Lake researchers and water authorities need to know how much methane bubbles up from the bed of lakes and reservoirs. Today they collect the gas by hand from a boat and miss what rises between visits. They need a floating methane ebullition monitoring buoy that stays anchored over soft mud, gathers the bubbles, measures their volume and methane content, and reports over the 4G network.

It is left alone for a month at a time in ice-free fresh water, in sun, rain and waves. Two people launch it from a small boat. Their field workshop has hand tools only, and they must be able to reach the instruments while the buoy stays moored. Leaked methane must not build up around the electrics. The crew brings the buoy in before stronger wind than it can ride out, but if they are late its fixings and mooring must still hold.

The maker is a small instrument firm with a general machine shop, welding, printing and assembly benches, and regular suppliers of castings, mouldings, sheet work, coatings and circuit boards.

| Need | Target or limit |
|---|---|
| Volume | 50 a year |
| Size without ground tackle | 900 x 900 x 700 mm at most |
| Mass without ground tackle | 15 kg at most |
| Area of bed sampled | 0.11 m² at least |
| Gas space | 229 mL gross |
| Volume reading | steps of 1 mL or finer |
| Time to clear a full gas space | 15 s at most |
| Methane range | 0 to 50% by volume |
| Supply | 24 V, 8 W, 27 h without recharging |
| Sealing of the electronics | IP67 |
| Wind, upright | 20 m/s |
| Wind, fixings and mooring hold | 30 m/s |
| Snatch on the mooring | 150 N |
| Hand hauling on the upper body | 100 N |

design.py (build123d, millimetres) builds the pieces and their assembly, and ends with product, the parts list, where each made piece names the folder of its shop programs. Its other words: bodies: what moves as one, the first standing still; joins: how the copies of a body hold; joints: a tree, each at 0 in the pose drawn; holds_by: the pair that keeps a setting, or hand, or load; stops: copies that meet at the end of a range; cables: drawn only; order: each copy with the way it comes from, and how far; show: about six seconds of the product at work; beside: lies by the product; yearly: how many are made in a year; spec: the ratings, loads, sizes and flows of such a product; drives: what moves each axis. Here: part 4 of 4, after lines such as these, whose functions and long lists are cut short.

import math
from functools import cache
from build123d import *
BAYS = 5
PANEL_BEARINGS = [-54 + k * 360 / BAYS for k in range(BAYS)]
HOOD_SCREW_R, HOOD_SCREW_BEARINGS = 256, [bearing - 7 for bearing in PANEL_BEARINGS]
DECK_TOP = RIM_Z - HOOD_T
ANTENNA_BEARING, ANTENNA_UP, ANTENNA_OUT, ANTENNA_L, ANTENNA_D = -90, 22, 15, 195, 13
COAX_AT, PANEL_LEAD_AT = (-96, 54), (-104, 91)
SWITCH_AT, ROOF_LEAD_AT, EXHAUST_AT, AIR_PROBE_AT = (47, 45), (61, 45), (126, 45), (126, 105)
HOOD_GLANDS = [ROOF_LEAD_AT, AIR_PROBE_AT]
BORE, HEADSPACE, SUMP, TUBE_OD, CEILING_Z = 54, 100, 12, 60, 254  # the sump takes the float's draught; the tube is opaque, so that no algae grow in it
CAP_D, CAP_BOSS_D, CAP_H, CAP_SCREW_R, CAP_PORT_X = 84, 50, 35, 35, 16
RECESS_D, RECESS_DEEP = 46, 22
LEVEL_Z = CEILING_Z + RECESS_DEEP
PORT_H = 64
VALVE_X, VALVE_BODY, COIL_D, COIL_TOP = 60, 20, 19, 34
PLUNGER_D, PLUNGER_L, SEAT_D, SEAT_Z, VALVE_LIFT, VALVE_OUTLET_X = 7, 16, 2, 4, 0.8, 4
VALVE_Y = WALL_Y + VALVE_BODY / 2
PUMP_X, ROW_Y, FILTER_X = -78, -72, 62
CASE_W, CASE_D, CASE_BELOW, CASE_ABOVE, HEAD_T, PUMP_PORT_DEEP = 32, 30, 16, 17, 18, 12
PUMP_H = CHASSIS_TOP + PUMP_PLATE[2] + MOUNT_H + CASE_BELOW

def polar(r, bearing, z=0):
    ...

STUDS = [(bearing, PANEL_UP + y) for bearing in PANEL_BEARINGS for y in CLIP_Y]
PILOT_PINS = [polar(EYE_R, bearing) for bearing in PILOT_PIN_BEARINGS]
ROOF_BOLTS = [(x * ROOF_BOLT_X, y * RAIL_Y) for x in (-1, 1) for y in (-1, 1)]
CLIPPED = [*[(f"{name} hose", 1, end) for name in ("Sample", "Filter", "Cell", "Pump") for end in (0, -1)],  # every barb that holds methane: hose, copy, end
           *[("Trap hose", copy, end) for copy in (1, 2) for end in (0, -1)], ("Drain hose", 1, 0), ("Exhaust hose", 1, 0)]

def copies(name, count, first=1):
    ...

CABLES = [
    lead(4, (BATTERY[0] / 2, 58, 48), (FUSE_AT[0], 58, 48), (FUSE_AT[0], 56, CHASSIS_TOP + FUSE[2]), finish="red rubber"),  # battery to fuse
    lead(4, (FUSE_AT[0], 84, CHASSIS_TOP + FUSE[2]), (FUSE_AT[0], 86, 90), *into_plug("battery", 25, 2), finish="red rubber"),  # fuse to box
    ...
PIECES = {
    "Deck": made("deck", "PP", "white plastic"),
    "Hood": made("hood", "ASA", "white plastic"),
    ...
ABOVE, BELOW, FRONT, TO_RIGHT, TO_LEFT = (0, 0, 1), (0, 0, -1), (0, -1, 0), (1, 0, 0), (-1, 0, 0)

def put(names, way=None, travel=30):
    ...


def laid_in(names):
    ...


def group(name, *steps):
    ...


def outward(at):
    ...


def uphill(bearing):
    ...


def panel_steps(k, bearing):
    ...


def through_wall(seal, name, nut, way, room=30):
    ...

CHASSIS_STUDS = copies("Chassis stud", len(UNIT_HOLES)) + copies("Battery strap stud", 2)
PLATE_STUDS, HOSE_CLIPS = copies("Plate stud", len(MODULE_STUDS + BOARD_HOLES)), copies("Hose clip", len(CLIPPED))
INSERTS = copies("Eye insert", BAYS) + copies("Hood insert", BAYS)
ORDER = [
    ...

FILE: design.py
    group("hood", put("Hood-1"), put(copies("Hood sleeve", BAYS), ABOVE, 10),
          *[step for k, at in enumerate(HOOD_GLANDS, 1) for step in through_wall(f"Hood gland seal-{k}", f"Hood gland-{k}", f"Hood gland nut-{k}", outward(at))],
          *through_wall("Hood gland seal-3", "Exhaust union-1", "Exhaust union nut-1", outward(EXHAUST_AT)), laid_in("Exhaust tail-1"),
          *through_wall("Small gland seal-1", "Coax gland-1", "Coax gland nut-1", outward(COAX_AT)),
          *through_wall("Small gland seal-2", "Panel gland-1", "Panel gland nut-1", outward(PANEL_LEAD_AT)),
          *through_wall("Switch seal-1", "Main switch-1", "Switch nut-1", outward(SWITCH_AT)), put("Air probe-1", outward(AIR_PROBE_AT), 50),
          put(copies("Antenna clip", 2), outward((ANTENNA_BEARING, 0))), *[put(copies(name, 2), -outward((ANTENNA_BEARING, 0))) for name in ("Clip screw seal", "Clip screw")],
          put(["Antenna-1", "Antenna plug-1"], uphill(ANTENNA_BEARING), 115),
          *[step for k, bearing in enumerate(PANEL_BEARINGS, 1) for step in panel_steps(k, bearing)],
          group("doubler", put("Doubler-1"), put(copies("Rail stud", 4), BELOW)), put("@doubler", BELOW, 280),
          *through_wall("Hood vent seal-1", "Hood vent-1", "Hood vent nut-1", ABOVE), put(copies("Roof rail", 2), ABOVE), put(copies("Rail nut", 4), ABOVE, 40)),
    put("@hood", ABOVE, 200),  # its five leads and the exhaust hose are plugged in first, in plain view; the pilot pins then guide it down
    *[{"put": [f"Hood screw-{k}"], "path": [[0, 0, 60], list(polar(150, bearing))]} for k, bearing in enumerate(HOOD_SCREW_BEARINGS, 1)],
    put([f"Roof {part}-1" for part in ("frame", "glass", "cells", "ribbons", "junction box")], ABOVE),
    *[{"put": [f"Roof nut-{k}"], "path": [[math.copysign(30, -x), 0, 0], [0, math.copysign(30, y), 0], [0, 0, -30]]} for k, (x, y) in enumerate(ROOF_BOLTS, 1)],
    put(copies("Roof screw", 4), BELOW, 40),
    put("Snap hook-1", ABOVE, 6), laid_in(["Left bridle chain-1", "Right bridle chain-1"]), put(["Anchor block-1", "Anchor hook-1"], TO_LEFT, 200),
]

HOSE_ENDS = {"Sample hose-1": ("Cap barb-1", "Shut-off valve-1"), "Trap hose-2": ("Shut-off valve-1", "Selector valve-1"), "Trap hose-1": ("Selector valve-1", "Trap head-1"),
             "Filter hose-1": ("Trap head-1", "Filter-1"), "Cell hose-1": ("Filter-1", "Methane cell-1"), "Pump hose-1": ("Methane cell-1", "Pump-1"),
             "Exhaust hose-1": ("Pump-1", "Exhaust union-1"), "Exhaust tail-1": ("Exhaust union-1",), "Air hose-1": ("Selector valve-1",), "Drain hose-1": ("Trap bowl-1",)}
JOINS = [
    *[[name, "Deck-1", "press"] for name in INSERTS],  # knurled and set hot
    *[[name, "Hood-1", "press"] for name in copies("Hood sleeve", BAYS)],
    *[[name, "Deck-1", "press"] for name in copies("Pilot pin", len(PILOT_PINS))],
    *[[name, "Box plate-1", "press"] for name in PLATE_STUDS], *[[name, "Doubler-1", "press"] for name in copies("Rail stud", 4)],
    *[[clip, f"{hose}-{copy}", "clamp"] for clip, (hose, copy, _) in zip(HOSE_CLIPS, CLIPPED)],
    *[[name, "Chassis-1", "press"] for name in CHASSIS_STUDS],
    *[[name, f"Carrier-{k // 2 + 1}", "press"] for k, name in enumerate(copies("Carrier stud", len(STUDS)))],
    *[[name, f"Carrier-{k // 4 + 1}", "press"] for k, name in enumerate(copies("Clip stud", 4 * BAYS))],
    *[["Antenna-1", name, "press"] for name in copies("Antenna clip", 2)],
    *[[hose, end, "press"] for hose, ends in HOSE_ENDS.items() for end in ends],
    ["Neck-1", "Funnel-1", "glue"], ["Doubler-1", "Hood-1", "glue"], *[[name, "Hood-1", "glue"] for name in copies("Antenna clip", 2)],  # bedded in polyurethane sealant, and held by their screws
    *[[name, "Battery strap-1", "glue"] for name in copies("Battery pad", 2)], *[[name, "Lid-1", "glue"] for name in copies("Lead clamp", 2)],  # self-adhesive
    ["Air probe-1", "Hood gland-2", "press"], ["Water probe-1", "Deck gland-1", "press"],  # the gland's cap squeezes its seal onto the sheath
    *[[f"Roof {part}-1", f"Roof {on}-1", "glue"] for part, on in (("glass", "frame"), ("cells", "glass"), ("ribbons", "cells"), ("junction box", "glass"))],  # laminated and bedded in silicone by the panels' maker
    *[[f"Small panel {part}-{k}", f"Small panel {on}-{k}", "glue"] for k in range(1, BAYS + 1) for part, on in (("laminate", "case"), ("cells", "laminate"), ("ribbons", "cells"))],
    # each strap lashes deck and ring together and is held by the plug's ladder lock, without a knot
    *[[f"Strap-{k}", other, how] for k in range(1, BAYS + 1) for other, how in ((f"Buckle socket-{k}", "sew"), (f"Buckle plug-{k}", "tie"), ("Lifebuoy-1", "tie"), ("Deck-1", "tie"))],
    *[[f"Shackle-{k}", f"Funnel chain-{k}", "linked"] for k in range(1, BAYS + 1)],
    ["Mooring chain-1", "Shackle-5", "linked"], ["Left bridle chain-1", "Shackle-5", "linked"], ["Right bridle chain-1", "Shackle-1", "linked"],
    ["Snap hook-1", "Left bridle chain-1", "linked"], ["Snap hook-1", "Right bridle chain-1", "linked"],
]

PUMP_Z, PLUNGER_Z = DECK_TOP + PUMP_H, DECK_TOP + PORT_H + SEAT_Z
PUMP_INLET = [PUMP_X + CASE_W / 2 - PUMP_PORT_DEEP / 2, ROW_Y, DECK_TOP + PORT_H]

product = {
    "name": "Floating methane ebullition monitoring buoy",
    "yearly": 50,
    "pieces": PIECES,
    "bodies": {"hull": ["Deck-1"], "float": ["Level float-1"], "shut-off plunger": ["Shut-off plunger-1"], "selector plunger": ["Selector plunger-1"],
               "crank": ["Pump rotor-1"]},
    "joins": JOINS,
    "joints": [
        {"name": "level", "type": "slide", "on": "hull", "moves": "float", "at": [0, 0, LEVEL_Z - HEADSPACE], "axis": [0, 0, 1], "range": [0, HEADSPACE], "holds_by": "load"},
        {"name": "shut-off", "type": "slide", "on": "hull", "moves": "shut-off plunger", "at": [-VALVE_X, VALVE_Y, PLUNGER_Z], "axis": [0, 0, 1], "range": [0, VALVE_LIFT]},
        {"name": "selector", "type": "slide", "on": "hull", "moves": "selector plunger", "at": [0, VALVE_Y, PLUNGER_Z], "axis": [0, 0, 1], "range": [0, VALVE_LIFT]},
        {"name": "pump", "type": "hinge", "on": "hull", "moves": "crank", "at": [PUMP_X, ROW_Y + CASE_D / 2, PUMP_Z], "axis": [0, 1, 0]},
    ],
    "stops": [{"joint": "level", "at": at, "between": ["Level float-1", "Level stem-1"]} for at in (0, HEADSPACE)]
    + [{"joint": name.lower(), "at": at, "between": [f"{name} plunger-1", f"{name} valve-1"]} for name in ("Shut-off", "Selector") for at in (0, VALVE_LIFT)],
    "drives": [{"joint": "pump", "by": ["Pump-1", "Pump rotor-1"], "rated": 0.006, "peak": 0.02, "speed": 18000},
               {"joint": "shut-off", "by": ["Shut-off valve-1", "Shut-off plunger-1"], "rated": 2, "peak": 2, "speed": 40},
               {"joint": "selector", "by": ["Selector valve-1", "Selector plunger-1"], "rated": 2, "peak": 2, "speed": 40}],
    "cables": CABLES,
    "order": ORDER,
    "beside": ["Anchor block-1", "Anchor hook-1"],  # in use they lie on the bed, at the end of 20 m of rope
    "show": [
        {"move": {"shut-off": VALVE_LIFT, "selector": VALVE_LIFT}, "seconds": 0.3},
        {"move": {"pump": 1800, "level": HEADSPACE}, "seconds": 2.5, "steady": True},  # the gas goes through the cell
        {"move": {"shut-off": 0, "selector": 0}, "seconds": 0.3},
        {"move": {"pump": 2520}, "seconds": 1, "steady": True},  # air purges it
        {"move": {"level": 0}, "seconds": 2},  # new bubbles gather
    ],
    "spec": {
        "grams": 13500,
        "size": [800, 800, None], "volts": 24, "watts": 8, "run_hours": 27, "ip": 67,
        "loads": [{"on": "Roof frame-1", "newtons": 130, "way": [0, 0, 1]},  # a gale of 30 m/s under the roof
                  {"on": "Eye bolt-5", "newtons": 150, "way": list(polar(1, PANEL_BEARINGS[-1]))},  # the mooring's snatch
                  {"on": "Small panel case-1", "newtons": 100, "way": list(outward((PANEL_BEARINGS[0], 0)))}],  # a hand that lifts the buoy by a panel
        "flows": [{"of": "methane", "bar": 0.15, "in": [-CAP_PORT_X, 0, CEILING_Z + RECESS_DEEP + 2], "out": PUMP_INLET, "bore": 0.8,
                   "open": {"shut-off": VALVE_LIFT, "selector": VALVE_LIFT}, "shut": {"shut-off": 0, "selector": VALVE_LIFT}},
                  {"of": "air", "bar": 0.15, "in": [0, VALVE_Y, DECK_TOP + PORT_H + COIL_TOP], "out": PUMP_INLET, "bore": 0.8,
                   "open": {"selector": 0}, "shut": {"selector": VALVE_LIFT}}],
    },
}
